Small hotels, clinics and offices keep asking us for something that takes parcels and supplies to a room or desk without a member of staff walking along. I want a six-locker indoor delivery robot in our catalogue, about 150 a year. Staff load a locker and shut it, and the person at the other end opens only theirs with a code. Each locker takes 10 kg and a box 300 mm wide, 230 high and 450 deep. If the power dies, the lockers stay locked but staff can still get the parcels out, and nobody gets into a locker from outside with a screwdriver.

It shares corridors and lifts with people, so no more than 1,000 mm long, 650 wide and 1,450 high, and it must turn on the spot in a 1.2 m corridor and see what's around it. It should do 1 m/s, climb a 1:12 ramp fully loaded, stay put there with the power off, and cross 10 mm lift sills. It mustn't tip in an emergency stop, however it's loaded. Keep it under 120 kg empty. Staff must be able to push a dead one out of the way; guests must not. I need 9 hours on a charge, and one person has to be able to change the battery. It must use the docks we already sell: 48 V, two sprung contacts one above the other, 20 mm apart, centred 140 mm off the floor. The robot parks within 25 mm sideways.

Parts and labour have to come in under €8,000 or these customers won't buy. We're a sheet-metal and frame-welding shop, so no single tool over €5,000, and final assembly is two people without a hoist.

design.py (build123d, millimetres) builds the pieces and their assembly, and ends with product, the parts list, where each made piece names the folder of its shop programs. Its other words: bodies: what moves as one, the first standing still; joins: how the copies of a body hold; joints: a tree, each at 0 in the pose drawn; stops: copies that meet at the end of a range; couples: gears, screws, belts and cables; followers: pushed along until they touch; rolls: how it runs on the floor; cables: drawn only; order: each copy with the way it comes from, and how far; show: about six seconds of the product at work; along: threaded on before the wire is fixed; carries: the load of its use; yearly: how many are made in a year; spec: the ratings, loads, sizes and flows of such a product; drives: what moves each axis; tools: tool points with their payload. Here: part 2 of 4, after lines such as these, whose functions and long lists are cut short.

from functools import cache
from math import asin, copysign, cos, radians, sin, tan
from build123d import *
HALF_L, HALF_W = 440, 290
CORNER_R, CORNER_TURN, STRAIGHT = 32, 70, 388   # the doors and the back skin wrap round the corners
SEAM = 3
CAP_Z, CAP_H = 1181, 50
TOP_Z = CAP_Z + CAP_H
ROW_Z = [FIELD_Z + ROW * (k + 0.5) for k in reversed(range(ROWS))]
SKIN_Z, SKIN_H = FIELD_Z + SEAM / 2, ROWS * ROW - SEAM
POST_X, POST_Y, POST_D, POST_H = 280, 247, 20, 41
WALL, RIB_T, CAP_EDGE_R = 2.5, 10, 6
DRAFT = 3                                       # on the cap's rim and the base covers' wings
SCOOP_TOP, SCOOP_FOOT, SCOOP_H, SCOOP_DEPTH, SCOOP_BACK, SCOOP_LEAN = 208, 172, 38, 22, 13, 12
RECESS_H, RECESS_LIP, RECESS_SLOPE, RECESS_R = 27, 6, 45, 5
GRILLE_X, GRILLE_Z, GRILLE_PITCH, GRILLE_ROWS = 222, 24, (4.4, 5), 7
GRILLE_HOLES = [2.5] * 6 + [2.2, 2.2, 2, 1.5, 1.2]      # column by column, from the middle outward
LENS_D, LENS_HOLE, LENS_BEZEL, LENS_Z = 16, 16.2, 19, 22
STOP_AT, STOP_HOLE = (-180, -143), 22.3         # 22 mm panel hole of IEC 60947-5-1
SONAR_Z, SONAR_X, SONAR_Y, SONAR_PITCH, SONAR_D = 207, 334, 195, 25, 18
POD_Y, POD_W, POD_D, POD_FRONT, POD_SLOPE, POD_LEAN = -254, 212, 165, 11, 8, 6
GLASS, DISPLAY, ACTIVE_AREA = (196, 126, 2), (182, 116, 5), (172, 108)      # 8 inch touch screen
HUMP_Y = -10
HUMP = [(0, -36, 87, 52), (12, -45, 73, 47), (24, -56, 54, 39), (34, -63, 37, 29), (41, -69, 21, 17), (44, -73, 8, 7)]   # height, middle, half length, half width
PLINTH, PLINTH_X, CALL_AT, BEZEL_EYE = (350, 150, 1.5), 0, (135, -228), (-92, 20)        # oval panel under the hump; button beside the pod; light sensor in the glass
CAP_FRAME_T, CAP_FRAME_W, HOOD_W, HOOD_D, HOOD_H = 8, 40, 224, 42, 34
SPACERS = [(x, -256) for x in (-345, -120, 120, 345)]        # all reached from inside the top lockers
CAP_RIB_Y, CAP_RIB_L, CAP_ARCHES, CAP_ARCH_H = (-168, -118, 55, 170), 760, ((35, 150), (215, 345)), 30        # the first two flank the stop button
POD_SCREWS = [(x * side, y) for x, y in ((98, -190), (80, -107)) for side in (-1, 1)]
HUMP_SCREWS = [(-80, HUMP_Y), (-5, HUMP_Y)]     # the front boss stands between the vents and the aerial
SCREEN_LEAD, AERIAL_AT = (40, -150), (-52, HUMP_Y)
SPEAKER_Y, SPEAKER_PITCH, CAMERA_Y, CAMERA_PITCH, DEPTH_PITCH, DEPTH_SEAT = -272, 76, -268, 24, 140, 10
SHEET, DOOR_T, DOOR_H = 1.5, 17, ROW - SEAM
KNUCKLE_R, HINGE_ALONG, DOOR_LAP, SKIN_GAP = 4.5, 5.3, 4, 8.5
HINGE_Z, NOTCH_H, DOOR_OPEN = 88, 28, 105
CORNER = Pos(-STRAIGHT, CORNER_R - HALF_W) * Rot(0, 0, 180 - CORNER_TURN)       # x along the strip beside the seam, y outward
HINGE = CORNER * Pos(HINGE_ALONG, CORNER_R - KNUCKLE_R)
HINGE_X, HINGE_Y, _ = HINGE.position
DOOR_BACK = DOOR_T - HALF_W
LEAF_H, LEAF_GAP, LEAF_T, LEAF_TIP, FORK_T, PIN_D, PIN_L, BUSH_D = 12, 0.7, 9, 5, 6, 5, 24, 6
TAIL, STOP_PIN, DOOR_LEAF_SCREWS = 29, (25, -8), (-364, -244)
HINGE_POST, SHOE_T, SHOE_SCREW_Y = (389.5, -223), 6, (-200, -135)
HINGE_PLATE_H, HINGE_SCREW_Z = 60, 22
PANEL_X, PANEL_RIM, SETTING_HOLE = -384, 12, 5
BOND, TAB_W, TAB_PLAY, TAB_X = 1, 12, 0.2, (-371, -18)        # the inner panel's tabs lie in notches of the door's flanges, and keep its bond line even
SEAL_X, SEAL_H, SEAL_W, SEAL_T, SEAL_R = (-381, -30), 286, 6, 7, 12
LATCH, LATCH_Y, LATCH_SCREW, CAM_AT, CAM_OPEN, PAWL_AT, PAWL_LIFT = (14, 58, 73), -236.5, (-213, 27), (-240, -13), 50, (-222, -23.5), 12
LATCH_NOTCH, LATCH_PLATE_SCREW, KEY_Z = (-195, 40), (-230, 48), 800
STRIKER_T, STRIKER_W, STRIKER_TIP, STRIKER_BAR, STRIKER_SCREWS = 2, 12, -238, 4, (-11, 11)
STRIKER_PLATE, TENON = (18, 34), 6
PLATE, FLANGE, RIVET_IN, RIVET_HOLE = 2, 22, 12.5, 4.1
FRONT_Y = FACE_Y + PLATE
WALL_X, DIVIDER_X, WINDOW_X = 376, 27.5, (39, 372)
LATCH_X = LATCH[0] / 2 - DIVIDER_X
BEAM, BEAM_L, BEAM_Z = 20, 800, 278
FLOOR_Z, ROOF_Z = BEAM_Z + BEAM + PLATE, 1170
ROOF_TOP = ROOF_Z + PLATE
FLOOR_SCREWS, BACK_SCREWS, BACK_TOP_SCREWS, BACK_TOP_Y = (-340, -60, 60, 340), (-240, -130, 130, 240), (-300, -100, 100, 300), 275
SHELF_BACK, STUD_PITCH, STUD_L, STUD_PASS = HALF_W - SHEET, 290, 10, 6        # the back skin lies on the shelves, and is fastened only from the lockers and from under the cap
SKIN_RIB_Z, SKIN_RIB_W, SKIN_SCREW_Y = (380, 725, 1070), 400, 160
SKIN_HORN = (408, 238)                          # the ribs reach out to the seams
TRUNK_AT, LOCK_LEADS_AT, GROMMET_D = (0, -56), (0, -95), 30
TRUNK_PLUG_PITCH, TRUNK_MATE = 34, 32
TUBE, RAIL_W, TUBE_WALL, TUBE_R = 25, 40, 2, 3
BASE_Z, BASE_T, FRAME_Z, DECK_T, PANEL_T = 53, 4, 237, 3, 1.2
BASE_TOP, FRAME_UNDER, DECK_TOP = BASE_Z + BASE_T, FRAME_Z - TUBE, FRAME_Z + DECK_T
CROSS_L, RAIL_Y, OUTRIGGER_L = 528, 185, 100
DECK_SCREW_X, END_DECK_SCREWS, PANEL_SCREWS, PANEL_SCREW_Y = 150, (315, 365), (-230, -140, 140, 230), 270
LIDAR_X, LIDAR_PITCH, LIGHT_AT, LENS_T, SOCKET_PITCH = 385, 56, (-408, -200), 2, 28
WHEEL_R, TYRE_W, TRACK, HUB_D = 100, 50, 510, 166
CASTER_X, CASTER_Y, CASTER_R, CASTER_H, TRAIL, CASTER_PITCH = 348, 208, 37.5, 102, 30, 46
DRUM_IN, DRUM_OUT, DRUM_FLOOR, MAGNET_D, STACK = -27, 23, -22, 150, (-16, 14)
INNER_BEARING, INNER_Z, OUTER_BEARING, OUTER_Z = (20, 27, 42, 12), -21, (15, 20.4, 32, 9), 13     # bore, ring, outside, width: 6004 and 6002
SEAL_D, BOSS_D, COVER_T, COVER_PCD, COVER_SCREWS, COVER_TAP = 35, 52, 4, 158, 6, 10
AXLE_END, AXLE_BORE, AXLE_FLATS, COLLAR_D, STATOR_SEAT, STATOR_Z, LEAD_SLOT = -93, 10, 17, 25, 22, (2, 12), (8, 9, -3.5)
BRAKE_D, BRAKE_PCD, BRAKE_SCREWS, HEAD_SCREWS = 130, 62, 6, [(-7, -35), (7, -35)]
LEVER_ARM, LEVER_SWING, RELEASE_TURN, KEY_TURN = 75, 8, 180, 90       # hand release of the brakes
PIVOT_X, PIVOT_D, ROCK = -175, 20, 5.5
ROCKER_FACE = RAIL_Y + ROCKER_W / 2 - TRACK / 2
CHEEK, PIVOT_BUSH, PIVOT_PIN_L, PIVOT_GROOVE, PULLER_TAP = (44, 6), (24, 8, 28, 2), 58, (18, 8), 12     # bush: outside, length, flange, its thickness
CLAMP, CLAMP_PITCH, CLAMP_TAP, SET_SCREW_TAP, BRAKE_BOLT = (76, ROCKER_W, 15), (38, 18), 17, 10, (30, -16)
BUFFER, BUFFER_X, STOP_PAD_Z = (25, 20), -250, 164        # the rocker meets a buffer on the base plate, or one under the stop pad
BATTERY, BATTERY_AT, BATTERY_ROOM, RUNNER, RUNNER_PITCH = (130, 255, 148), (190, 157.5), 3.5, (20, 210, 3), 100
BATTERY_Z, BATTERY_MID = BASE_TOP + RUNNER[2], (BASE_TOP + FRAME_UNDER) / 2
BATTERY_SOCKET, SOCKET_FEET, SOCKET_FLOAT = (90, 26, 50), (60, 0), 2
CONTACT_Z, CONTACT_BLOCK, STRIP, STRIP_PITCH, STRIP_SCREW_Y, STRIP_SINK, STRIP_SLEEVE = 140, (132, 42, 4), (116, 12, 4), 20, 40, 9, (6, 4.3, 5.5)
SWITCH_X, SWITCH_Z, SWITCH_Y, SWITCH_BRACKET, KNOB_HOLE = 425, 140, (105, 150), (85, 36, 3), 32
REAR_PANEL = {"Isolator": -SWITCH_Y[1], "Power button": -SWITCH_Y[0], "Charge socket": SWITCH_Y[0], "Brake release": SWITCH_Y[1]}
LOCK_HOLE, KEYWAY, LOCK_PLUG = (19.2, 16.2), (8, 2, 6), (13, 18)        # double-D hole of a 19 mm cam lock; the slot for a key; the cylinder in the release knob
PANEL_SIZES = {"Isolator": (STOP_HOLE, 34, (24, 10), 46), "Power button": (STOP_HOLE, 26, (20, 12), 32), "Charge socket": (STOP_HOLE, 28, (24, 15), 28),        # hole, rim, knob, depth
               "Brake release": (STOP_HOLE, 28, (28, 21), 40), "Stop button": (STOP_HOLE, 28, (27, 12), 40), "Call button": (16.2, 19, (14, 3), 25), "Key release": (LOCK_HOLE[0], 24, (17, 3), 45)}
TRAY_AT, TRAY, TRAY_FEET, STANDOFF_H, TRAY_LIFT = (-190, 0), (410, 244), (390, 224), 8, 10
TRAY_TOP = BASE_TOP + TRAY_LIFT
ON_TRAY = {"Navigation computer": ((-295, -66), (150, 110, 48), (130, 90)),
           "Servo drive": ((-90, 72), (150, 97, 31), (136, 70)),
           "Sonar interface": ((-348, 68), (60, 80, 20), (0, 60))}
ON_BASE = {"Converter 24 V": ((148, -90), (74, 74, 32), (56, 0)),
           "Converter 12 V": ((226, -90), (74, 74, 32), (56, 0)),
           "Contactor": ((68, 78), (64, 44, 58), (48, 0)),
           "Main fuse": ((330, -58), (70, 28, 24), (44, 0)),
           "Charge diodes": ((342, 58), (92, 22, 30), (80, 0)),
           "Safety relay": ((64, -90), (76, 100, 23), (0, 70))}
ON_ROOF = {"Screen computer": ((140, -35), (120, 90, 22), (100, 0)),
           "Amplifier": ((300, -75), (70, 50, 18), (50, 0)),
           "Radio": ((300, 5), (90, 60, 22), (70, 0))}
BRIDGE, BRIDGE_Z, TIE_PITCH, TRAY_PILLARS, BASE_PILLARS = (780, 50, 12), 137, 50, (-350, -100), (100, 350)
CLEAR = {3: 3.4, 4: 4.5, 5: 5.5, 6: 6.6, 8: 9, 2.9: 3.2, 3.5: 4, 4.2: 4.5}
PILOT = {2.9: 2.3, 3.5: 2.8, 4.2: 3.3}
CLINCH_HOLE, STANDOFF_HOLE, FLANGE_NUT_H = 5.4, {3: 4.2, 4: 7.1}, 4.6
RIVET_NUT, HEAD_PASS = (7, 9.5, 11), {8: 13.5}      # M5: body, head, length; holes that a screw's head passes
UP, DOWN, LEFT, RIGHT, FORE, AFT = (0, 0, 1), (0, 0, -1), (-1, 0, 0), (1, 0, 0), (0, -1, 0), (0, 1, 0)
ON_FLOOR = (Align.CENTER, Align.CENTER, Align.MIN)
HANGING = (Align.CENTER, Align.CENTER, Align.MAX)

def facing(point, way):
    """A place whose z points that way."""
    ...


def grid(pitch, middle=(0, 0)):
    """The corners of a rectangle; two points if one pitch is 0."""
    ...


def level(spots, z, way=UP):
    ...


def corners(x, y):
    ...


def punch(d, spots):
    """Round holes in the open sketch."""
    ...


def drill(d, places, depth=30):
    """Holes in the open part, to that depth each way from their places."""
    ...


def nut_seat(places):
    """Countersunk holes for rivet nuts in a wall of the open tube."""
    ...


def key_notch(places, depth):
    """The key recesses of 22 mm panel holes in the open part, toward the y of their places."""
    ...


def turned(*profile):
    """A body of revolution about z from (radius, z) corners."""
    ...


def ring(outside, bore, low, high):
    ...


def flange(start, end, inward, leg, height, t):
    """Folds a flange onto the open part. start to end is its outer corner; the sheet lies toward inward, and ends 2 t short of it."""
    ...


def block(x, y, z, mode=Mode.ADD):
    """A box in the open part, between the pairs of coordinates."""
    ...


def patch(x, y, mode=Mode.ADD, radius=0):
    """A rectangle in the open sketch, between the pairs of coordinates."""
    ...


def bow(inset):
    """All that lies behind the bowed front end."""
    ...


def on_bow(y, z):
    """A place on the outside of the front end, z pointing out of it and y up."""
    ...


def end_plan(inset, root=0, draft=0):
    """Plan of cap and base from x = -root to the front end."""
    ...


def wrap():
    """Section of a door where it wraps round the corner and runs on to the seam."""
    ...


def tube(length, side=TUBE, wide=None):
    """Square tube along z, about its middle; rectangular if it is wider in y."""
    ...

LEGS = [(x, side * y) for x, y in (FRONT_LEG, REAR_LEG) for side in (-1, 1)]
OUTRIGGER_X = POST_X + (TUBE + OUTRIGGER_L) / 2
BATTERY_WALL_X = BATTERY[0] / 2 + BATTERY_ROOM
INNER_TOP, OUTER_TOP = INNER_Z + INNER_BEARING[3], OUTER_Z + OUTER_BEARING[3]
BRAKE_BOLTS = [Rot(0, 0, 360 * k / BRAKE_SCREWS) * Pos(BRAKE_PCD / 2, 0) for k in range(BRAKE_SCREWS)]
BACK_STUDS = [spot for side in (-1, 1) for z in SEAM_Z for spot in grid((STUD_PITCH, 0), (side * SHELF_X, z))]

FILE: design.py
def make_back_skin():
    """Drawn as if on the door side. Its studs are clinched in flush, so that nothing on the outside can be undone."""
    t, top, y = SHEET, SKIN_H, -HALF_W
    folds = ((top, DOWN, STRAIGHT - 8, FLANGE + 2), (0, UP, POST_X - 20, HALF_W - POST_Y + 9))
    with BuildPart() as skin:
        extrude(wrap(), amount=top)
        mirror(about=Plane.YZ)
        block((-STRAIGHT, STRAIGHT), (y, y + t), (0, top))
        for z, inward, half, depth in folds:
            block((-half - t, half + t), (y, y + t), (z, z + inward[2] * 2 * t), Mode.SUBTRACT)
            for side in (-1, 1):
                block((side * half, side * (half + t)), (y, y + t), (z, z + inward[2] * 3 * t), Mode.SUBTRACT)
            flange((-half, y, z), (half, y, z), inward, AFT, depth, t)
        drill(CLINCH_HOLE, [(x, -POST_Y, 0) for x in BACK_SCREWS], 3)
        drill(4, [facing((x, y, z - SKIN_Z), FORE) for x, z in BACK_STUDS], 3)
        drill(CLEAR[4], [(-x, -BACK_TOP_Y, top) for x in BACK_TOP_SCREWS], 3)
        with BuildSketch(Plane.XZ.offset(HALF_W)):
            with Locations((0, KEY_Z - SKIN_Z)):
                Circle(LOCK_HOLE[0] / 2)
                Rectangle(LOCK_HOLE[1], 2 * LOCK_HOLE[0], mode=Mode.INTERSECT)
        extrude(amount=-t, mode=Mode.SUBTRACT)
    return skin.part


# ---------------------------------------------------------------- end skins

def scoop(grow):
    """The hollow under a depth camera, grown by a wall; z = 0 is the skin's top edge."""
    lip, back = -HALF_L, SCOOP_DEPTH - HALF_L
    foot = Vector(lip, SCOOP_FOOT / 2, -SCOOP_H)
    floor = Vector(SCOOP_H - SCOOP_BACK, 0, -SCOOP_DEPTH).normalized()
    flank = Vector(0, (SCOOP_TOP - SCOOP_FOOT) / 2, SCOOP_H).cross(Vector(SCOOP_DEPTH, -SCOOP_LEAN, 0)).normalized()
    with BuildPart() as hollow:
        block((lip - 10, back + grow), (0, SCOOP_TOP), (-2 * SCOOP_H, 30))
        for outward in (floor, flank):
            split(bisect_by=Plane(foot + outward * grow, z_dir=outward), keep=Keep.BOTTOM)
        mirror(about=Plane.XZ)
        fillet([edge for edge in hollow.edges() if edge.center().X > lip - 9 and edge.center().Z < 29], 3 + grow)
    return hollow.part


@cache
def skin_body(inset, back, past=0):
    """An end of the cabinet, solid: a bow between two flat strips that run on into the doors."""
    near, far = [(HINGE * Pos(along, KNUCKLE_R - inset)).position for along in (-10, 80)]
    with BuildPart() as body:
        with BuildSketch(Plane.XY.offset(-past)):
            Polygon((near.X, near.Y), (back, near.Y), (back, -near.Y), (near.X, -near.Y), (far.X, -far.Y), (far.X, far.Y), align=None)
            add(bow(inset), mode=Mode.INTERSECT)
        extrude(amount=SKIN_H + 2 * past)
        add(Pos(0, 0, SKIN_H) * scoop(inset), mode=Mode.SUBTRACT)
    return body.part


def make_end_skin():
    edge = (HINGE * Pos(SKIN_GAP, KNUCKLE_R)).position.Y
    with BuildPart() as skin:
        add(skin_body(0, -400))
        add(skin_body(WALL, -390, 1), mode=Mode.SUBTRACT)
        block((-HALF_L - 1, 0), (edge, -edge), (-1, SKIN_H + 1), Mode.INTERSECT)
    return skin.part


SKIN_PILOT = 16


def make_skin_rib():
    """Bonded into an end skin and screwed from inside the lockers."""
    foot = -WALL_X - SHEET
    with BuildPart() as rib:
        with BuildSketch():
            patch((-HALF_L, foot), (-SKIN_RIB_W / 2, SKIN_RIB_W / 2))
            patch((-HALF_L, -SKIN_HORN[0]), (-SKIN_HORN[1], SKIN_HORN[1]))
            add(bow(WALL), mode=Mode.INTERSECT)
            patch((foot - 36, 0), (22 - SKIN_SCREW_Y, SKIN_SCREW_Y - 22), Mode.SUBTRACT, radius=15)
        extrude(amount=RIB_T / 2, both=True)
        drill(PILOT[4.2], [facing((foot, side * SKIN_SCREW_Y, 0), RIGHT) for side in (-1, 1)], SKIN_PILOT)
    return rib.part


# ---------------------------------------------------------------- doors: drawn for the left column, and turned over for the right

def make_door():
    t, half, edge, y = SHEET, DOOR_H / 2, -SEAM / 2, -HALF_W
    start = 5 - STRAIGHT
    with BuildPart() as door:
        extrude(wrap(), amount=half, both=True)
        block((-STRAIGHT, start - t), (y, y + t), (-half, half))
        block((start - t, start), (y, y + t), (3 * t - half, half - 3 * t))
        block((start, edge - 2 * t), (y, y + t), (2 * t - half, half - 2 * t))
        for side in (-1, 1):
            flange((start, y, side * half), (edge - 2 * t - 0.5, y, side * half), (0, 0, -side), AFT, DOOR_T, t)
        flange((edge, y, 2 * t + 0.5 - half), (edge, y, half - 2 * t - 0.5), LEFT, AFT, DOOR_T, t)
        with Locations(*[HINGE * Pos(0, KNUCKLE_R, side * HINGE_Z) for side in (-1, 1)]):
            Box(2 * DOOR_LAP + 0.4, 3 * t, NOTCH_H, mode=Mode.SUBTRACT)
        with Locations(*[(x, DOOR_BACK, side * half) for x in TAB_X for side in (-1, 1)], (edge, DOOR_BACK, 0)):
            Box(TAB_W + TAB_PLAY, 2 * t, TAB_W + TAB_PLAY, mode=Mode.SUBTRACT)
    return door.part


def make_door_panel():
    """Five flat tabs seat it in the door: four set its depth and its place along x, the fifth its height. Its rims are bonded with 1 mm of polyurethane."""
    t, half, edge, y = SHEET, DOOR_H / 2 - SHEET - BOND, -SEAM / 2 - SHEET - BOND, DOOR_BACK
    past_tab = TAB_W / 2 + 2
    with BuildPart() as panel:
        block((PANEL_X, edge - 2 * t), (y - t, y), (2 * t - half, half - 2 * t))
        for x in TAB_X:
            block((x - TAB_W / 2, x + TAB_W / 2), (y - t, y), (-DOOR_H / 2, DOOR_H / 2))
        block((edge - 2 * t, -SEAM / 2), (y - t, y), (-TAB_W / 2, TAB_W / 2))
        for side in (-1, 1):
            flange((TAB_X[0] + past_tab, y, side * half), (TAB_X[1] - past_tab, y, side * half), (0, 0, -side), FORE, PANEL_RIM, t)
            flange((edge, y, side * past_tab), (edge, y, side * (half - 3 * t)), LEFT, FORE, PANEL_RIM, t)
        drill(SETTING_HOLE, [facing((x, y, side * HINGE_Z), AFT) for x in DOOR_LEAF_SCREWS for side in (-1, 1)], 3)
        drill(CLINCH_HOLE, [facing((LATCH_X, y, z), AFT) for z in STRIKER_SCREWS], 3)
    return panel.part


def make_door_seal():
    """Open-cell polyurethane foam, 3 kPa at a quarter squeezed, at its free thickness. The shut door squeezes it by 2, with 13 N at the latch."""
    with BuildPart() as seal:
        with BuildSketch(Plane.XZ):
            patch(SEAL_X, (-SEAL_H / 2, SEAL_H / 2), radius=SEAL_R)
            offset(amount=-SEAL_W, mode=Mode.SUBTRACT)
        extrude(amount=-SEAL_T)
    return seal.part


def make_door_leaf():
    """Origin on the pin. Its foot lies in the door, and its tail meets the stop pin when the door is wide open."""
    centre, foot, seat = CORNER.position - HINGE.position, DOOR_BACK - SHEET - HINGE_Y, STOP_PIN[1] + 1.5
    near, far = (x - HINGE_X for x in DOOR_LEAF_SCREWS)
    root = Vector(0, -11)
    with BuildSketch() as arm:
        with Locations(centre):
            Circle(CORNER_R - SHEET - 1)
        Polygon((-5, 0), (-5, foot - LEAF_T), (near, foot - LEAF_T), (near, foot), (19, foot), (13, -7), root.rotate(Axis.Z, DOOR_OPEN), (0, 0), align=None, mode=Mode.INTERSECT)
    with BuildSketch() as tail:
        Polygon(root, (STOP_PIN[0] - 4, seat), (TAIL, seat), (TAIL, 0), (0, 1), align=None)
        punch(PIN_D, [STOP_PIN])
    with BuildPart() as leaf:
        with BuildSketch():
            add([arm.sketch, Rot(0, 0, DOOR_OPEN) * tail.sketch])
            Polygon((20, foot), (20, foot - LEAF_T), (near, foot - LEAF_T), (far + 8, foot - LEAF_TIP), (far + 8, foot), align=None)
            Circle(KNUCKLE_R)
            punch(BUSH_D, [(0, 0)])
        extrude(amount=LEAF_H / 2, both=True)
        drill(4, [facing((x, foot, 0), AFT) for x in (near, far)], LEAF_T + 1)
    return leaf.part


PIN_SEAT = PIN_D - 0.02


def make_fixed_leaf():
    """Origin on the hinge pin; it and the stop pin are pressed in, on the bench. The notch fits the hinge plate's corner."""
    side, front = -HINGE_POST[0] - BEAM / 2 - FORK_T - HINGE_X, HINGE_POST[1] - BEAM / 2 - HINGE_Y
    x, y = STOP_PIN
    with BuildPart() as leaf:
        with BuildSketch():
            Polygon((-2, 0), (0, -3), (x, y - 4), (x + 4, y), (side + FORK_T - 1.5, front), (side, front), (side, front + BEAM), (side - 7, front + BEAM), align=None)
            Circle(KNUCKLE_R)
            with Locations(STOP_PIN):
                Circle(PIN_D)
            punch(PIN_SEAT, [(0, 0), STOP_PIN])
        extrude(amount=FORK_T / 2, both=True)
    return leaf.part


def make_hinge_plate():
    """Carries two fixed leaves, and is set on the post in oversize holes; z = 0 lies on the post."""
    with BuildPart() as plate:
        with BuildSketch():
            RectangleRounded(HINGE_PLATE_H, BEAM, 3)
            punch(CLEAR[6], grid((2 * HINGE_SCREW_Z, 0)))
        extrude(amount=FORK_T)
    return plate.part


HINGE_NUT_Z = [row + k * HINGE_Z + n * HINGE_SCREW_Z for row in ROW_Z for k in (1, -1) for n in (1, -1)]
SHOE_Z = (FLOOR_Z + SHEET + SHOE_T / 2, ROOF_Z - SHEET - SHOE_T / 2)


def make_hinge_post():
    """Takes the torque of a door that is pushed against its stop."""
    with BuildPart() as post:
        add(tube(SHOE_Z[1] - SHOE_Z[0] - SHOE_T, BEAM))
        nut_seat([facing((-BEAM / 2, 0, z - sum(SHOE_Z) / 2), LEFT) for z in HINGE_NUT_Z])
    return post.part


def make_hinge_shoe():
    """Closes an end of the post, and is screwed through the end wall's flange to floor or roof."""
    screws = [(0, y - HINGE_POST[1]) for y in SHOE_SCREW_Y]
    with BuildPart() as shoe:
        with BuildSketch():
            patch((-BEAM / 2, BEAM / 2), (-BEAM / 2 - 6, screws[1][1] + 10), radius=3)
            punch(5, screws)
            punch(CLEAR[6], [(0, 0)])       # vents the post
        extrude(amount=SHOE_T / 2, both=True)
    return shoe.part


def make_striker():
    """Its tip turns the latch's cam, whose hook rises through the window; its tenon is welded into the plate; y = 0 is the door's back."""
    t, x, tip = STRIKER_T, STRIKER_W / 2, STRIKER_TIP - DOOR_BACK
    with BuildPart() as striker:
        with BuildSketch() as tongue:
            patch((-x, x), (t, tip))
            chamfer(tongue.vertices().group_by(Axis.Y)[-1], 1.5)
            patch((-TENON / 2, TENON / 2), (0.5, t))
            patch((-2.5, 2.5), (tip - STRIKER_BAR - 11, tip - STRIKER_BAR), Mode.SUBTRACT, radius=0.5)
        extrude(amount=t / 2, both=True)
    return striker.part


def make_striker_plate():
    with BuildPart() as plate:
        with BuildSketch(Plane.XZ):
            RectangleRounded(*STRIKER_PLATE, 3)
            Rectangle(TENON + 0.3, STRIKER_T + 0.3, mode=Mode.SUBTRACT)
            punch(SETTING_HOLE, [(0, z) for z in STRIKER_SCREWS])
        extrude(amount=-STRIKER_T)
    return plate.part


def make_latch_plate():
    """Covers a notch in the divider, and comes out into the locker with its latch."""
    top = LATCH_PLATE_SCREW[1] + 7
    with BuildPart() as plate:
        with BuildSketch(Plane.YZ):
            patch((FRONT_Y + 1, LATCH_NOTCH[0] + 8), (-top, top), radius=4)
            punch(CLEAR[4], [(LATCH_SCREW[0], side * LATCH_SCREW[1]) for side in (-1, 1)])
            punch(SETTING_HOLE, [(LATCH_PLATE_SCREW[0], side * LATCH_PLATE_SCREW[1]) for side in (-1, 1)])
        extrude(amount=-SHEET)
    return plate.part


# ---------------------------------------------------------------- cap: z = 0 is its lower edge

@cache
def cap_body(inset, below=0):
    with BuildPart() as body:
        with BuildSketch(Plane.XY.offset(-below)):
            add(end_plan(inset - below * tan(radians(DRAFT))))
            mirror(about=Plane.YZ)
        extrude(amount=CAP_H - inset + below, taper=DRAFT)
        fillet(body.edges().group_by(Axis.Z)[-1], CAP_EDGE_R - inset)
    return body.part


RECESS = [(-SCOOP_TOP / 2, 0), (-SCOOP_FOOT / 2, RECESS_H), (SCOOP_FOOT / 2, RECESS_H), (SCOOP_TOP / 2, 0)]       # y, z


def recess():
    """The notch for a depth camera, through the front end."""
    with BuildPart() as notch:
        with BuildSketch(Plane.YZ.offset(SCOOP_DEPTH - HALF_L)) as outline:
            Polygon(*RECESS, align=None)
            fillet(outline.vertices().group_by(Axis.Y)[-1], RECESS_R)
        extrude(amount=2 * SCOOP_DEPTH, dir=LEFT)
    return notch.part


LENS_AT = facing((0, LENS_Z * tan(radians(DRAFT)) - HALF_W, LENS_Z), FORE)


def cap_holes():
    """{diameter: places}: the grilles on the door side, the rest in the top."""
    holes = {}
    for column in range(1 - len(GRILLE_HOLES), len(GRILLE_HOLES)):
        rows = GRILLE_ROWS - 1 + column % 2
        holes.setdefault(GRILLE_HOLES[abs(column)], []).extend(
            facing((side * GRILLE_X + column * GRILLE_PITCH[0], -HALF_W, GRILLE_Z + (row - (rows - 1) / 2) * GRILLE_PITCH[1]), FORE) for side in (-1, 1) for row in range(rows))
    for d, spots in ((STOP_HOLE, [STOP_AT]), (PANEL_SIZES["Call button"][0], [CALL_AT]), (CLEAR[2.9], POD_SCREWS + HUMP_SCREWS), (20, [SCREEN_LEAD]), (10, [AERIAL_AT])):
        holes.setdefault(d, []).extend(Pos(x, y, CAP_H) for x, y in spots)
    return holes


def make_cap():
    with BuildPart() as cap:
        add(cap_body(0))
        add(cap_body(WALL, 1), mode=Mode.SUBTRACT)
        add([recess(), Rot(0, 0, 180) * recess()], mode=Mode.SUBTRACT)
        for d, places in cap_holes().items():
            drill(d, places, 7)
        key_notch([Pos(*STOP_AT, CAP_H)], 7)
        with Locations(LENS_AT):
            CounterSinkHole(LENS_HOLE / 2, LENS_BEZEL / 2, 2 * WALL, counter_sink_angle=90)
    return cap.part


SPEAKER_SCREWS = [spot for side in (-1, 1) for spot in grid((SPEAKER_PITCH, 0), (side * GRILLE_X, SPEAKER_Y))]
CAMERA_SCREWS = grid((CAMERA_PITCH, 0), (0, CAMERA_Y))


def make_cap_frame():
    """One of two halves, bonded into the cap's rim; it carries speakers and camera, and takes the screws from below."""
    inset = WALL + CAP_FRAME_T * tan(radians(DRAFT))
    with BuildPart() as frame:
        with BuildSketch():
            add(end_plan(inset))
            mirror(about=Plane.YZ)
            RectangleRounded(2 * (HALF_L - CAP_FRAME_W), 2 * (HALF_W - CAP_FRAME_W - 4), 30, mode=Mode.SUBTRACT)
            patch((-HALF_L, HALF_L), (-HALF_W, -HOOD_W / 2 - 2), Mode.INTERSECT)
            punch(PILOT[3.5], SPACERS)
            punch(CLEAR[3], SPEAKER_SCREWS + CAMERA_SCREWS)
        extrude(amount=CAP_FRAME_T)
    return frame.part


def make_cap_rib():
    """Bonded under the cap's top; it stands on the roof, and the looms pass under its arches."""
    with BuildPart() as rib:
        with BuildSketch():
            patch((-CAP_RIB_L / 2, CAP_RIB_L / 2), (0, TOP_Z - WALL - ROOF_TOP))
            for end in (-1, 1):
                for arch in CAP_ARCHES:
                    patch([end * x for x in arch], (-CAP_ARCH_H, CAP_ARCH_H), Mode.SUBTRACT, radius=12)
        extrude(amount=CAP_FRAME_T / 2, both=True)
    return rib.part


def make_plinth():
    with BuildPart() as plinth:
        with BuildSketch():
            with Locations((PLINTH_X, HUMP_Y)):
                SlotOverall(*PLINTH[:2])
            punch(CLEAR[2.9], HUMP_SCREWS)
            punch(10, [AERIAL_AT])
        extrude(amount=PLINTH[2])
    return plinth.part


def make_cap_spacer():
    return ring(10, CLEAR[3.5], 0, CAP_Z - ROOF_TOP)


DEPTH_CAMERA = (124, 20, 22)
DEPTH_FACE = Location(Plane((SCOOP_DEPTH - HALF_L, 0, RECESS_LIP), x_dir=FORE, z_dir=Vector(LEFT).rotate(Axis.Y, -RECESS_SLOPE))) * Pos(0, DEPTH_CAMERA[1] / 2 + 2)


def make_camera_hood():
    """Lines the notch in the cap; its ceiling slopes, so that the camera looks down past the scoop."""
    with BuildPart() as hollow:
        add(recess())
        split(bisect_by=Plane(DEPTH_FACE), keep=Keep.TOP)
    with BuildPart() as hood:
        block((-HALF_L, HOOD_D - HALF_L), (-HOOD_W / 2, HOOD_W / 2), (0, HOOD_H))
        add(cap_body(WALL, 1), mode=Mode.INTERSECT)
        add(hollow.part, mode=Mode.SUBTRACT)
        split(bisect_by=Plane(DEPTH_FACE * Pos(0, 0, -DEPTH_SEAT)), keep=Keep.TOP)
        with Locations(DEPTH_FACE):
            Box(DEPTH_CAMERA[0] + 0.6, DEPTH_CAMERA[1] + 0.6, 2 * DEPTH_SEAT + 2, mode=Mode.SUBTRACT)
        drill(PILOT[2.9], [DEPTH_FACE * Pos(side * DEPTH_PITCH / 2, 0, -DEPTH_SEAT) for side in (-1, 1)], DEPTH_SEAT - 2)
    return hood.part


SCREEN = Pos(0, POD_Y + POD_LEAN, POD_FRONT) * Rot(POD_SLOPE, 0, 0) * Pos(0, GLASS[1] / 2 + 2)      # middle of the glass, over the cap's top


def make_screen_pod():
    with BuildPart() as pod:
        with BuildSketch():
            patch((-POD_W / 2, POD_W / 2), (POD_Y, POD_Y + POD_D), radius=12)
        with BuildSketch(Plane(SCREEN)):
            RectangleRounded(GLASS[0] + 4, GLASS[1] + 4, 8)
        loft()
        with BuildSketch(Plane(SCREEN)):
            RectangleRounded(GLASS[0] + 0.6, GLASS[1] + 0.6, 6.3)
        extrude(amount=-GLASS[2], mode=Mode.SUBTRACT)
        with Locations(SCREEN):
            Box(DISPLAY[0] + 1, DISPLAY[1] + 1, 80, mode=Mode.SUBTRACT)
        block((-70, 70), (POD_Y + POD_D - 40, POD_Y + POD_D - 14), (0, 10), Mode.SUBTRACT)
        drill(PILOT[2.9], POD_SCREWS, 9)
    return pod.part


def hump_body(inset):
    with BuildPart() as body:
        for high, x, long, wide in HUMP[:-1] if inset else HUMP:
            with BuildSketch(Plane.XY.offset(high * (1 - inset / 100))):
                with Locations((x, HUMP_Y)):
                    Ellipse(long - 2 * inset, wide - 1.6 * inset)
        loft()
    return body.part


def make_hump():
    """Covers the radio aerial; its front flank is perforated."""
    with BuildPart() as bosses:
        with Locations(*HUMP_SCREWS):
            Cylinder(4, HUMP[-1][0], align=ON_FLOOR)
    with BuildPart() as room:
        add(hump_body(WALL))
        add(bosses.part, mode=Mode.SUBTRACT)
    with BuildPart() as hump:
        add(hump_body(0))
        add(room.part, mode=Mode.SUBTRACT)
        drill(PILOT[2.9], HUMP_SCREWS, 9)
        vents = [(HUMP_Y + 5 * (k - 2.5 - row % 2 / 2), 10 + 4.5 * row) for row in range(6) for k in range(6 + row % 2)]
        drill(2.2, [facing((-110, y, z), LEFT) for y, z in vents], 24)
    return hump.part


# ---------------------------------------------------------------- bought fasteners

HEADS = {"ISO7380": {3: (5.7, 1.65), 4: (7.6, 2.2), 5: (9.5, 2.75), 6: (10.5, 3.3)},
         "ISO4762": {3: (5.5, 3), 4: (7, 4), 5: (8.5, 5), 6: (10, 6), 8: (13, 8)},
         "TAPPING": {2.9: (5.5, 2.4), 3.5: (6.6, 2.9), 4.2: (8, 3.5)},
         "ISO10642": {4: (9, 2.48)}}


@cache
def make_screw(name):
    standard, size = name.split()
    d, length = map(float, size.lstrip("M").split("x"))
    across, high = HEADS[standard][d]
    r, rim = d / 2, across / 2
    tip = [(0, -length), (0.2 * r, -length), (r, 0.8 * d - length)] if standard == "TAPPING" else [(0, -length), (0.8 * r, -length), (r, 0.1 * d - length)]
    head = {"ISO7380": [(r, 0), (rim, 0), (rim, 0.15 * high), (0.8 * rim, 0.6 * high), (0.42 * rim, high)],
            "ISO4762": [(r, 0), (rim, 0), (rim, 0.9 * high), (0.9 * rim, high)],
            "TAPPING": [(r, 0), (rim, 0), (rim, 0.58 * high), (0.65 * rim, high)],
            "ISO10642": [(r, -high), (rim, 0)]}[standard]
    with BuildPart() as screw:
        add(turned(*tip, *head, (0, head[-1][1])))
        with BuildSketch(Plane.XY.offset(head[-1][1])):
            RegularPolygon(0.3 * d, 6, major_radius=False)
        extrude(amount=-0.55 * high, mode=Mode.SUBTRACT)
    return screw.part


def make_set_screw(d, length):
    with BuildPart() as screw:
        add(turned((0, 0), (d / 2, 0), (d / 2, 0.1 * d - length), (0.4 * d, -length), (0, -length)))
        with BuildSketch():
            RegularPolygon(d / 4, 6, major_radius=False)
        extrude(amount=-d / 2, mode=Mode.SUBTRACT)
    return screw.part


def make_shear_screw():
    """M5 x 10, as it stays once its hexagon has sheared off: the smooth head gives a driver no hold."""
    return turned((0, -10), (2, -10), (2.5, -9.5), (2.5, 0), (4.75, 0), (4.75, 0.4), (3.8, 1.65), (2, 2.75), (0, 2.75))


def make_rivet(grip):
    head = [(3.5, 0), (2.6, 1.6), (1, 2.4), (0, 2.4)]
    return turned((2, 0), *head, *[(r, -grip - z) for r, z in reversed(head)], (2, -grip))


def make_nut(d, across, high):
    with BuildPart() as nut:
        with BuildSketch():
            RegularPolygon(across / 2, 6, major_radius=False)
            Circle(d / 2, mode=Mode.SUBTRACT)
        extrude(amount=high)
    return nut.part


def make_flange_nut():
    # DIN 6923 M4
    with BuildPart() as nut:
        add([make_nut(4, 7, FLANGE_NUT_H), turned((2, 0), (5, 0), (5, 0.8), (2, 2))])
    return nut.part


def make_stud():
    return turned((0, 0), (2, 0), (2, STUD_L - 0.5), (1.5, STUD_L), (0, STUD_L))

def make_clinch_nut():
    return turned((2, -0.9), (CLINCH_HOLE / 2, -0.9), (CLINCH_HOLE / 2, 0), (3.95, 0), (3.95, 2), (2, 2))


def make_rivet_nut():
    # The bulge that it sets behind the wall is not drawn
    body, head, long = RIVET_NUT
    return turned((2.5, 0), (head / 2, 0), (body / 2, (body - head) / 2), (body / 2, -long), (2.5, -long))


def make_standoff(d, length):
    return ring(STANDOFF_HOLE[d], d, 0, length)


def make_pillar(foot):
    """A hexagonal spacer under the cable bridge, tapped in both ends."""
    with BuildPart() as pillar:
        with BuildSketch():
            RegularPolygon(4, 6, major_radius=False)
        extrude(amount=BRIDGE_Z - foot)
        drill(4, [(0, 0, 0), (0, 0, BRIDGE_Z - foot)], FOOT_DEPTH)
    return pillar.part


def make_dowel_pin():
    return turned((0, 0), (PIN_D / 2 - 0.5, 0), (PIN_D / 2, 0.5), (PIN_D / 2, PIN_L - 0.5), (PIN_D / 2 - 0.5, PIN_L), (0, PIN_L))


def make_hinge_bush():
    """Drawn free: its bore closes as it is pressed into the leaf, and then runs on the pin."""
    bore, outside = PIN_D / 2 + 0.05, BUSH_D / 2 + 0.03
    return turned((bore, -0.5), (KNUCKLE_R, -0.5), (KNUCKLE_R, 0), (outside, 0), (outside, 10), (bore, 10))


def make_grommet():
    r = GROMMET_D / 2
    return turned((r - 3, 2), (r + 2.5, 2), (r + 2.5, 0), (r, 0), (r, -PLATE), (r + 1.5, -PLATE), (r, -PLATE - 2), (r - 3, -PLATE - 2))


# ---------------------------------------------------------------- bought parts of the running gear

SLOTS, MAGNETS, STATOR_D, YOKE_D, WEB_Z = 27, 30, 135, 84, (4, 9)


def make_tyre():
    with BuildPart() as tyre:
        add(ring(2 * WHEEL_R, HUB_D + 0.1, -TYRE_W / 2, TYRE_W / 2))
        fillet(tyre.edges().filter_by(GeomType.CIRCLE).sort_by(SortBy.RADIUS)[-2:], 7)
    return tyre.part


def make_stator():
    with BuildPart() as stator:
        with BuildSketch(Plane.XY.offset(STACK[0])):
            Circle(STATOR_D / 2)
            Circle(YOKE_D / 2, mode=Mode.SUBTRACT)
            with PolarLocations(STATOR_D / 2, SLOTS):
                Rectangle(36, 2.5, mode=Mode.SUBTRACT)
        extrude(amount=STACK[1] - STACK[0])
        with BuildSketch(Plane.XY.offset(STACK[0] - 4)):        # coils
            with PolarLocations(STATOR_D / 2 - 11, SLOTS):
                Rectangle(14, 8)
        extrude(amount=STACK[1] - STACK[0] + 8)
        add([ring(YOKE_D + 2, 30, *WEB_Z), ring(34, 10, *STATOR_Z)])
        with BuildSketch():
            Circle(STATOR_SEAT / 2)
            Rectangle(2 * STATOR_SEAT, AXLE_FLATS, mode=Mode.INTERSECT)
        extrude(amount=OUTER_Z, mode=Mode.SUBTRACT)
        drill(CLEAR[3], HEAD_SCREWS)
    return stator.part


def make_magnet_ring():
    with BuildPart() as rotor:
        with BuildSketch(Plane.XY.offset(STACK[0])):
            Circle(MAGNET_D / 2 - 0.03)
            Circle(STATOR_D / 2 + 0.7, mode=Mode.SUBTRACT)
            with PolarLocations(STATOR_D / 2, MAGNETS):
                Rectangle(7, 1.5, mode=Mode.SUBTRACT)
        extrude(amount=STACK[1] - STACK[0])
    return rotor.part


def make_bearing_ring(bearing, outer):
    bore, middle, outside, wide = bearing
    return ring(outside, middle + 0.1, 0, wide) if outer else ring(middle, bore, 0, wide)


def make_lip_seal():
    r, lip = SEAL_D / 2 + 0.1, INNER_BEARING[0] / 2 - 0.2
    return turned((r, 0), (r, 5), (r - 1.5, 5), (r - 1.5, 1.5), (lip + 2.5, 1.5), (lip + 1.5, 5), (lip, 4), (lip + 1, 0))


def make_lead_grommet():
    """Lines the slot in the axle."""
    with BuildPart() as grommet:
        with BuildSketch(Plane((0, AXLE_BORE / 2 + 0.5, LEAD_SLOT[2]), x_dir=UP, z_dir=AFT)):
            SlotOverall(LEAD_SLOT[1] - 0.04, LEAD_SLOT[0] - 0.04)
            offset(amount=-0.45, mode=Mode.SUBTRACT)
        extrude(amount=(COLLAR_D - AXLE_BORE) / 2)
    return grommet.part


def make_axle_boot():
    """Keeps the motor's wires off the edge of the bore."""
    bore, grip = AXLE_BORE / 2 - 0.2, INNER_BEARING[0] / 2 - 0.3
    return turned((bore, 0), (bore, -2), (bore + 1, -3), (grip + 1, -3), (grip + 2.5, -1), (grip + 2.5, 4), (grip, 4), (grip, 0))


def make_encoder_ring():
    return ring(BOSS_D + 7, BOSS_D + 0.05, INNER_TOP - 6, INNER_TOP)


def make_encoder_head():
    with BuildPart() as head:
        block((-12, 12), (-39, -BOSS_D / 2 - 4.5), (INNER_TOP - 5, WEB_Z[0]))
        drill(3, [(x, y, WEB_Z[0]) for x, y in HEAD_SCREWS], 8)
    return head.part


BRAKE_DISC, SPLINE, SPLINE_TEETH = DRUM_IN - 10, (73, 78), 18
LEVER_Z, ANCHOR_Z = ROCKER_FACE + 8, ROCKER_FACE - 28


def spline(play):
    with BuildSketch() as teeth:
        Circle(SPLINE[0] / 2 + play)
        with PolarLocations(SPLINE[0] / 2, SPLINE_TEETH):
            Rectangle(SPLINE[1] - SPLINE[0] + 2 * play, 6 + 2 * play)
    return teeth.sketch


def make_brake_body():
    """Its bore centres it on the axle; the arm on top holds the release cable's sheath."""
    r, back, disc, pilot = BRAKE_D / 2, ROCKER_FACE, BRAKE_DISC, INNER_BEARING[0] / 2
    with BuildPart() as body:
        add(turned((pilot, back), (r, back), (r, disc + 7), (45, disc + 7), (45, disc + 4.2), (r - 5, disc + 4.2), (r - 5, disc - 0.2), (42, disc - 0.2), (42, disc - 3),
                   (13, disc - 3), (13, back + 6), (pilot, back + 6)))
        block((-8, 8), (52, 58), (ANCHOR_Z, back))
        block((-8, 8), (52, LEVER_ARM + 7), (ANCHOR_Z, ANCHOR_Z + 4))
        drill(5, [(0, LEVER_ARM, ANCHOR_Z)], 5)
        drill(6.1, [facing((side * r, 0, LEVER_Z), RIGHT) for side in (-1, 1)], 6)
        drill(6, [(side * BRAKE_BOLT[0], BRAKE_BOLT[1], back) for side in (-1, 1)], 11)
    return body.part


def make_brake_lever():
    """A yoke that draws the armature off the disc."""
    r = BRAKE_D / 2
    with BuildPart() as lever:
        with BuildSketch(Plane.XY.offset(LEVER_Z)):
            Circle(r + 10)
            patch((-6, 6), (0, LEVER_ARM + 7))
            Circle(r + 2, mode=Mode.SUBTRACT)
            patch((-2 * r, 2 * r), (-2 * r, -8), Mode.SUBTRACT)
        extrude(amount=2, both=True)
        with Locations(*[facing((side * (r + 1), 0, LEVER_Z), RIGHT) for side in (-1, 1)]):
            Cylinder(3, 13)
    return lever.part


def make_brake_hub():
    with BuildPart() as hub:
        extrude(Pos(0, 0, DRUM_IN) * spline(0), amount=BRAKE_DISC - 1.5 - DRUM_IN)
        drill(40, [(0, 0, DRUM_IN)])
        drill(4, [at * Pos(0, 0, DRUM_IN) for at in BRAKE_BOLTS], 9)
    return hub.part


def make_brake_disc():
    """It slides on the hub's spline, so that both faces grip."""
    with BuildPart() as disc:
        with BuildSketch(Plane.XY.offset(BRAKE_DISC)):
            Circle(BRAKE_D / 2 - 6)
            add(spline(0.05), mode=Mode.SUBTRACT)
        extrude(amount=4)
    return disc.part


def make_pivot_bush():
    """z = 0 is the cheek's inner face."""
    outside, long, rim, thick = PIVOT_BUSH
    bore, r = PIVOT_D / 2 + 0.01, outside / 2 + 0.02
    return turned((bore, thick), (rim / 2, thick), (rim / 2, 0), (r, 0), (r, thick - long), (bore, thick - long))


def make_buffer():
    d, high = BUFFER
    return turned((0, -6), (3, -6), (3, 0), (d / 2, 0), (d / 2, high), (0, high))


def make_caster_plate():
    with BuildPart() as plate:
        with BuildSketch(Plane.XY.offset(CASTER_H)):
            RectangleRounded(CASTER_PITCH + 18, CASTER_PITCH + 18, 8)
            punch(CLEAR[6], grid((CASTER_PITCH, CASTER_PITCH)))
        extrude(amount=-6)
        add(turned((0, CASTER_H - 6), (24, CASTER_H - 6), (24, 90), (6, 90), (6, 83), (10, 83), (10, 80), (0, 80)))
    return plate.part


def make_caster_fork():
    with BuildPart() as fork:
        with BuildSketch(Plane.XZ):
            Polygon((-22, 80), (-TRAIL - 12, CASTER_R), (-TRAIL + 12, CASTER_R - 4), (20, 80), align=None)
            with Locations((-TRAIL, CASTER_R)):
                Circle(13)
                Circle(5.05, mode=Mode.SUBTRACT)
        extrude(amount=5, both=True)
        add(turned((0, 77), (24, 77), (24, 89.9), (6.05, 89.9), (6.05, 83.1), (10.5, 83.1), (10.5, 79.5), (0, 79.5)))
        add(ring(21, 1, 79.5, 83.1), mode=Mode.SUBTRACT)
    return fork.part


CASTER_TREAD = (6, 27, 6)       # from the middle, to, thick


def make_caster_wheel():
    near, far, thick = CASTER_TREAD
    half = [(5, 5.2), (12, 5.2), (12, near), (CASTER_R - thick, near), (CASTER_R - thick, far), (0, far)]
    return turned(*half, *[(r, -z) for r, z in reversed(half)])


def make_caster_tread():
    near, far, thick = CASTER_TREAD
    with BuildPart() as tread:
        add(ring(2 * CASTER_R, 2 * (CASTER_R - thick), (near - far) / 2, (far - near) / 2))
        fillet(tread.edges().filter_by(GeomType.CIRCLE).sort_by(SortBy.RADIUS)[-2:], 3)
    return tread.part


# ---------------------------------------------------------------- bought electrics

UNITS = {**ON_TRAY, **ON_BASE, **ON_ROOF}
FOOT_DEPTH, SOCKET_H = 9, 5


def make_unit(name, fins=0, sockets=()):
    """A cased unit on tapped feet. sockets: (x, y) of the plugs on its top."""
    _, (long, wide, high), pitch = UNITS[name]
    with BuildPart() as unit:
        with BuildSketch():
            RectangleRounded(long, wide, 3)
        extrude(amount=high)
        if fins:
            with BuildSketch(Plane.XY.offset(high)):
                with GridLocations(0, (wide - 10) / fins, 1, fins):
                    Rectangle(long * 0.5, (wide - 10) / fins - 2)
            extrude(amount=-high / 3, mode=Mode.SUBTRACT)
        with Locations(*[(x, y, high) for x, y in sockets]):
            Box(10, 14, SOCKET_H, align=ON_FLOOR)
        drill(4, grid(pitch), FOOT_DEPTH)
    return unit.part


SOCKETS = {
    "Navigation computer": {"lidar 1": (-62, -12), "sonars": (-62, 18), "supply": (62, -42), "lidar 2": (62, -22), "motion": (62, -2), "trunk": (62, 18)},
    "Servo drive": {"minus": (-62, 30), "plus": (-62, 10), "precharge": (-62, -10), "motion": (-62, -28), "torque off": (62, 36), "locks": (62, 18), "motor 2": (62, -4), "motor 1": (62, -26)},
    "Sonar interface": {"computer": (18, -15), "front": (-18, 0), "rear": (18, 15)},
    "Converter 24 V": {"in": (28, -22), "computer": (-28, 14), "motion": (-28, -22), "relay": (28, 14)},
    "Converter 12 V": {"in": (-28, 14), "out": (28, 14)},
    "Contactor": {"in": (-24, 0), "out": (-8, 0), "coil": (8, 0), "mirror": (24, 0)},
    "Main fuse": {"in": (-26, 0), "out": (26, 0)},
    "Charge diodes": {"out": (-23, 0), "dock": (0, 0), "socket": (23, 0)},
    "Safety relay": {"brakes": (-27, 38), "stop": (-9, 38), "mirror": (9, 38), "supply": (27, 38), "torque off": (-18, -38), "release": (0, -38), "reset": (18, -38)},
    "Screen computer": {**dict(zip(("door camera", "depth 1", "supply", "trunk"), [(-48, y) for y in (-32, -11, 11, 32)])),
                        **dict(zip(("display", "sound", "depth 2", "radio"), [(48, y) for y in (-32, -11, 11, 32)])), "call": (0, -36)},
    "Amplifier": {"speaker 1": (-26, -12), "speaker 2": (26, -12), "supply": (-26, 12), "sound": (26, 12)},
    "Radio": {"aerial": (-34, 12), "supply": (-34, -12), "computer": (34, 0)},
}
FINS = {"Navigation computer": 12, "Servo drive": 10, "Converter 24 V": 8, "Converter 12 V": 8, "Screen computer": 10}
BATTERY_POLES, POLE_Z, BATTERY_NOSE = {"minus": -28, "monitor": 0, "plus": 28}, 28, (70, 10, 26)


def make_cased(name):
    return make_unit(name, FINS.get(name, 0), SOCKETS[name].values())


def make_battery():
    """Its 78 cells lie lengthwise in three blocks. The socket's nose enters its inner end; the outer one has a grip."""
    (wide, deep, high), end, mid = BATTERY_NOSE, BATTERY[1] / 2, POLE_Z - RUNNER[2]
    with BuildPart() as battery:
        Box(*BATTERY, align=ON_FLOOR)
        fillet(battery.edges(), 4)
        block((-wide / 2 - 0.2, wide / 2 + 0.2), (-end, deep - end), (mid - high / 2 - 0.2, mid + high / 2 + 0.2), Mode.SUBTRACT)
        block((-45, 45), (end - 25, end), (BATTERY[2] - 45, BATTERY[2] - 20), Mode.SUBTRACT)
        block((-45, 45), (end - 25, end - 8), (BATTERY[2] - 20, BATTERY[2] - 8), Mode.SUBTRACT)
    return battery.part


def socket_insert(play):
    """The contact carrier with its collar, grown across by the play."""
    (wide, deep, high), face = BATTERY_NOSE, BATTERY_SOCKET[1] / 2
    with BuildPart() as insert:
        for y, rim in (((-face, face + deep), play), ((5, 9), play + 3)):
            block((-wide / 2 - rim, wide / 2 + rim), y, (POLE_Z - high / 2 - rim, POLE_Z + high / 2 + rim))
        chamfer(insert.edges().group_by(Axis.Y)[-1], 3)
    return insert.part


def make_battery_socket():
    """The frame stops the pack; the insert floats in it."""
    with BuildPart() as socket:
        Box(*BATTERY_SOCKET, align=ON_FLOOR)
        add(socket_insert(SOCKET_FLOAT), mode=Mode.SUBTRACT)
        drill(4, grid(SOCKET_FEET), FOOT_DEPTH)
    return socket.part


def make_strip(size):
    """Self-adhesive tape or foam at its free thickness; z = 0 is the side that sticks."""
    with BuildPart() as strip:
        Box(*size, align=ON_FLOOR)
    return strip.part


def make_lidar():
    with BuildPart() as lidar:
        with BuildSketch():
            RectangleRounded(LIDAR_PITCH + 12, LIDAR_PITCH + 12, 8)
        extrude(amount=-32)
        add(turned((0, 0), (26, 0), (26, 10), (24, 12), (22, 30), (24, 30), (24, 34), (0, 34)))
        drill(3, grid((LIDAR_PITCH, LIDAR_PITCH)), 8)
    return lidar.part


def make_sonar():
    """Two transducers behind a bezel."""
    r = SONAR_D / 2
    barrel = turned((0, 0), (r, 0), (r, -WALL - 0.4), (r + 0.5, -WALL - 0.4), (r, -WALL - 3), (r, -16), (0, -16))
    with BuildPart() as sonar:
        with BuildSketch():
            SlotOverall(SONAR_PITCH + 27, 27, rotation=90)
        extrude(amount=1.5)
        with GridLocations(0, SONAR_PITCH, 1, 2):
            add(barrel)
    return sonar.part


def make_sonar_ring():
    return ring(SONAR_D, SONAR_D - 5, 0, 0.8)


def make_corner_light():
    with BuildPart() as light:
        Box(18, 90, 7, align=HANGING)
        with GridLocations(0, 20, 1, 3):
            Box(5, 5, 1.6, align=ON_FLOOR)
    return light.part


def make_panel_part(d, rim, knob, depth):
    """A switch, lock or socket: z = 0 is the panel's face. knob: diameter, height. A lug or two flats keep it from turning in its hole."""
    r = int(d) / 2
    with BuildPart() as part:
        add(turned((0, -depth), (r - 1.5, -depth), (r - 1.5, -12), (r, -12), (r, 0), (rim / 2, 0), (rim / 2, 2), (knob[0] / 2 - 2, 2), (knob[0] / 2 - 2, knob[1] * 0.4),
                   (knob[0] / 2, knob[1] * 0.4), (knob[0] / 2, knob[1] - 1), (knob[0] / 2 - 1.5, knob[1]), (0, knob[1])))
        if d == STOP_HOLE:
            block((-1.5, 1.5), (0, r + 1.5), (-2.2, 0))
        if d == LOCK_HOLE[0]:
            for side in (-1, 1):
                block((-r, r), (side * int(LOCK_HOLE[1]) / 2, side * r), (-depth, 0), Mode.SUBTRACT)
    return part.part


def keyway(top):
    """The slot for a key, down from that height in the open part."""
    with Locations((0, 0, top)):
        Box(*KEYWAY, align=HANGING, mode=Mode.SUBTRACT)


def make_keyed(name):
    """Only a key turns it: it has nothing to grip."""
    with BuildPart() as part:
        add(make_panel_part(*PANEL_SIZES[name]))
        keyway(PANEL_SIZES[name][2][1])
    return part.part


def make_stop_button():
    """Its mushroom has a fluted rim."""
    d, high = PANEL_SIZES["Stop button"][2]
    with BuildPart() as button:
        add(make_panel_part(*PANEL_SIZES["Stop button"]))
        with Locations((0, 0, high)):
            with PolarLocations(d / 2 + 0.3, 18):
                Cylinder(1.2, 4, align=HANGING, mode=Mode.SUBTRACT)
    return button.part


def make_brake_release():
    """Half a turn of its knob draws both cables by 10.5, latches past centre, and opens both stop loops of the safety relay."""
    with BuildPart() as body:
        add(make_panel_part(*PANEL_SIZES["Brake release"]))
        block((-20, 20), (-20, 20), (2, 30), Mode.SUBTRACT)
        drill(10.1, [(0, 0)], 50)
        with BuildSketch(Plane.XY.offset(-8)):
            Circle(8)
            patch((-8, 8), (-8, -1.5), Mode.SUBTRACT)
        extrude(amount=4, mode=Mode.SUBTRACT)
    return body.part


def make_release_knob():
    """Locked until the service key has turned its cylinder; the key comes out only with the brakes on."""
    _, _, (d, high), depth = PANEL_SIZES["Brake release"]
    with BuildPart() as knob:
        add(turned((0, -depth), (5, -depth), (5, 2.1), (9, 2.1), (9, high), (0, high)))
        with BuildSketch(Plane.XY.offset(high)):
            SlotOverall(d, 8)
        extrude(amount=-12)
        block((0, 7.5), (-1.5, 1.5), (-7.9, -4.1))
        drill(LOCK_PLUG[0] + 0.1, [(0, 0, high)], LOCK_PLUG[1])
    return knob.part


def make_release_cylinder():
    (d, long), high = LOCK_PLUG, PANEL_SIZES["Brake release"][2][1]
    with BuildPart() as cylinder:
        with Locations((0, 0, high)):
            Cylinder(d / 2, long - 0.05, align=HANGING)
        keyway(high)
    return cylinder.part


def make_panel_nut(d):
    return make_nut(int(d), int(d) + 5, 4)


def make_deck_socket():
    with BuildPart() as socket:
        with BuildSketch():
            RectangleRounded(SOCKET_PITCH + 9, SOCKET_PITCH + 9, 4)
            punch(CLEAR[3], grid((SOCKET_PITCH, SOCKET_PITCH)))
        extrude(amount=3)
        add(turned((0, -18), (13, -18), (13, 3), (11, 3), (11, TRUNK_MATE - 3), (8, TRUNK_MATE), (0, TRUNK_MATE)))
    return socket.part


TRUNK_GAP = FLOOR_Z - PLATE - DECK_TOP


def make_trunk_plug():
    """Screwed under the cabinet's floor. Its funnel finds the socket as the cabinet is lowered, so no hand need reach it."""
    mouth = TRUNK_MATE - 16
    with BuildPart() as plug:
        with BuildSketch(Plane.XY.offset(TRUNK_GAP)):
            RectangleRounded(TRUNK_PLUG_PITCH + 10, TRUNK_PLUG_PITCH + 10, 5)
            punch(CLEAR[4], grid((TRUNK_PLUG_PITCH, TRUNK_PLUG_PITCH)))
        extrude(amount=-3)
        add(turned((0, TRUNK_MATE), (11.1, TRUNK_MATE), (11.1, mouth + 6), (15.5, mouth), (17, mouth), (17, TRUNK_GAP), (14, TRUNK_GAP), (14, TRUNK_GAP + 10), (0, TRUNK_GAP + 10)))
    return plug.part


HOOK_TIP, CAM_TOOTH = (-6, 15.5), (8.5, 12)        # from the cam's pivot


def make_latch_case():
    thick = LATCH[0] / 2
    front, back = LATCH_Y - LATCH[1] / 2, LATCH_Y + LATCH[1] / 2
    stop = CAM_AT[0] + Vector(HOOK_TIP).rotate(Axis.Z, CAM_OPEN).X
    with BuildPart() as case:
        block((-thick, thick), (front, back), (-LATCH[2] / 2, LATCH[2] / 2))
        block((-thick, thick), (front, STRIKER_TIP + 1.5), (-2.5, 2.5), Mode.SUBTRACT)
        block((-1.7, 1.7), (stop, PAWL_AT[0] + 5), (PAWL_AT[1] - 7, 10), Mode.SUBTRACT)
        drill(5.06, [facing((0, *at), RIGHT) for at in (CAM_AT, PAWL_AT)], thick - 1.4)
        drill(4, [facing((-thick, LATCH_SCREW[0], side * LATCH_SCREW[1]), LEFT) for side in (-1, 1)], 11)
    return case.part


def make_latch_cam():
    """Origin on its pivot. The striker drives the fork shut by its long jaw; a spring throws it open, and the door ajar, when the pawl lifts."""
    jaw = STRIKER_TIP + 0.1 - CAM_AT[0]
    hook, (hub, tooth) = jaw - STRIKER_BAR - 0.5, CAM_TOOTH
    with BuildPart() as cam:
        with BuildSketch(Plane.YZ):
            Circle(tooth)
            Polygon((0, 0), *[Vector(0, -2 * tooth).rotate(Axis.Z, turn) for turn in (-CAM_OPEN - 5, 0)], align=None, mode=Mode.INTERSECT)
            Circle(hub)
            Polygon((7, -3), (9, 6), (8, 20), (4.5, 22), (jaw, 13.5), (jaw, 9.5), (hook, 9.5), (hook, 13), (hook - 1.5, HOOK_TIP[1]), HOOK_TIP, (-8, 3), align=None)
        extrude(amount=1.5, both=True)
        Cylinder(2.5, LATCH[0] - 3, rotation=(0, 90, 0))
    return cam.part


def make_latch_pawl():
    """Origin on its pivot, which lies in line with the tooth's push: no pull on the door lifts it."""
    with BuildPart() as pawl:
        with BuildSketch(Plane.YZ):
            patch((CAM_AT[0] + 0.15 - PAWL_AT[0], 0), (-1.6, 1.6))
            Circle(4)
        extrude(amount=1.5, both=True)
        Cylinder(2.5, LATCH[0] - 3, rotation=(0, 90, 0))
    return pawl.part


def make_speaker():
    """y = 0 is the line of its screws."""
    with BuildPart() as speaker:
        block((-46, 46), (-12, 12), (0, 33))
        with BuildSketch(Plane.XZ.offset(12)):
            with Locations((0, 16.5)):
                SlotOverall(84, 27)
        extrude(amount=-3, mode=Mode.SUBTRACT)
        drill(3, grid((SPEAKER_PITCH, 0)), 8)
    return speaker.part


def make_door_camera():
    with BuildPart() as camera:
        block((-17, 17), (-10, 10), (0, 28))
        with BuildSketch(Plane.XZ):
            with Locations((0, LENS_Z - CAP_FRAME_T)):
                Circle(LENS_D / 2 - 0.3)
        extrude(amount=HALF_W + CAMERA_Y - 0.5)
        fillet(camera.edges().sort_by(Axis.Y)[0], 1.5)
        drill(3, grid((CAMERA_PITCH, 0)), 8)
    return camera.part


def make_depth_camera():
    long, high, deep = DEPTH_CAMERA
    with BuildPart() as camera:
        Box(long, high, deep, align=HANGING)
        block((-DEPTH_PITCH / 2 - 5, DEPTH_PITCH / 2 + 5), (-6, 6), (-DEPTH_SEAT - 2.5, -DEPTH_SEAT))
        drill(CLEAR[2.9], grid((DEPTH_PITCH, 0)))
        drill(12, [(x, 0) for x in (-45, -15, 10, 45)], 1)
    return camera.part


def make_touch_glass():
    with BuildPart() as glass:
        with BuildSketch():
            RectangleRounded(*GLASS[:2], 6)
            Rectangle(*ACTIVE_AREA, mode=Mode.SUBTRACT)
        extrude(amount=-GLASS[2])
        drill(4, [BEZEL_EYE], 0.5)
    return glass.part


def make_display():
    with BuildPart() as display:
        Box(*ACTIVE_AREA, GLASS[2], align=HANGING)
        with Locations((0, 0, -GLASS[2])):
            Box(*DISPLAY, align=HANGING)
    return display.part


def make_aerial():
    return turned((0, 0), (20, 0), (20, 9), (15, 14), (0, 14))


# ---------------------------------------------------------------- where the copies stand

BOTH = [Location(), Rot(0, 0, 180)]         # door side and back, or front end and rear
HUBS = [side * Pos(0, -TRACK / 2, WHEEL_R) * Rot(90, 0, 0) for side in BOTH]
ROCKERS = [Pos(0, side * RAIL_Y, WHEEL_R) for side in (-1, 1)]
CHEEKS = [(rocker, side) for rocker in ROCKERS for side in (-1, 1)]
CASTERS = corners(CASTER_X, CASTER_Y)
DOORS = [Pos(0, 0, z) * Rot(0, turn, 0) for z in ROW_Z for turn in (0, 180)]        # lockers 01 to 06
HINGES = [door * Pos(HINGE_X, HINGE_Y, side * HINGE_Z) for door in DOORS for side in (1, -1)]
OUTWARD = [Rot(flip, 0, 0) for _ in DOORS for flip in (0, 180)]       # turns z away from the door's middle
CAP_TOP, CAP_UNDER, FRAME_TOP = Pos(0, 0, TOP_Z), TOP_Z - WALL, CAP_Z + CAP_FRAME_T
PANEL_PARTS = {**{name: (facing((SWITCH_X, y, SWITCH_Z), RIGHT) * Rot(0, 0, 180 * (y < 0)), SWITCH_BRACKET[2]) for name, y in REAR_PANEL.items()},        # place, and the panel's thickness
               "Stop button": (Pos(*STOP_AT, TOP_Z), WALL), "Call button": (Pos(*CALL_AT, TOP_Z), WALL), "Key release": (facing((0, HALF_W, KEY_Z), AFT), SHEET)}
BATTERY_DOOR_AT = Location(Plane((BATTERY_AT[0], HALF_W, BATTERY_MID), x_dir=RIGHT, z_dir=AFT))
PILLARS = [(x, 0) for x in TRAY_PILLARS + BASE_PILLARS]
DECK_SCREWS = ([(x, side * RAIL_Y) for side in (-1, 1) for x in (-DECK_SCREW_X, DECK_SCREW_X)]
               + [(end * x, side * CASTER_Y) for end in (-1, 1) for side in (-1, 1) for x in END_DECK_SCREWS])
CONTACTS = BOTH[1] * on_bow(0, CONTACT_Z)
STRIP_FACE = CONTACT_BLOCK[2] - 1.5 + STRIP[2]
STRIP_BACK = STRIP_FACE - STRIP[2] - STRIP_SLEEVE[2]
BOARD_Z = {"Power board": TRAY_TOP - PLATE + STANDOFF_H, "Motion board": TRAY_TOP - PLATE + STANDOFF_H, "Lock board": ROOF_Z + STANDOFF_H}


def within(parents, children):
    return [parent * child for parent in parents for child in children]


AT = {
    # frame
    "Base plate": [Pos(0, 0, BASE_Z)],
    "Frame leg": level(LEGS, (BASE_TOP + FRAME_Z) / 2),
    "Cheek": [rocker * Pos(PIVOT_X, side * (RAIL_W + CHEEK[1]) / 2) for rocker, side in CHEEKS],
    "Battery wall": [Pos(BATTERY_AT[0], 0, BATTERY_MID) * Rot(0, turn, 0) * Pos(BATTERY_WALL_X, 0) for turn in (180, 0)],
    "Rail": within(BOTH, [Pos(0, -RAIL_Y, FRAME_Z - TUBE / 2)]),
    "Cross tube": within(BOTH, [Pos(-POST_X, 0, FRAME_Z - TUBE / 2)]),
    "Outrigger": [Pos(side * OUTRIGGER_X, y, FRAME_Z - TUBE / 2) * Rot(0, 0, 90 - 90 * side) for side in (-1, 1) for y in (-CASTER_Y, CASTER_Y)],
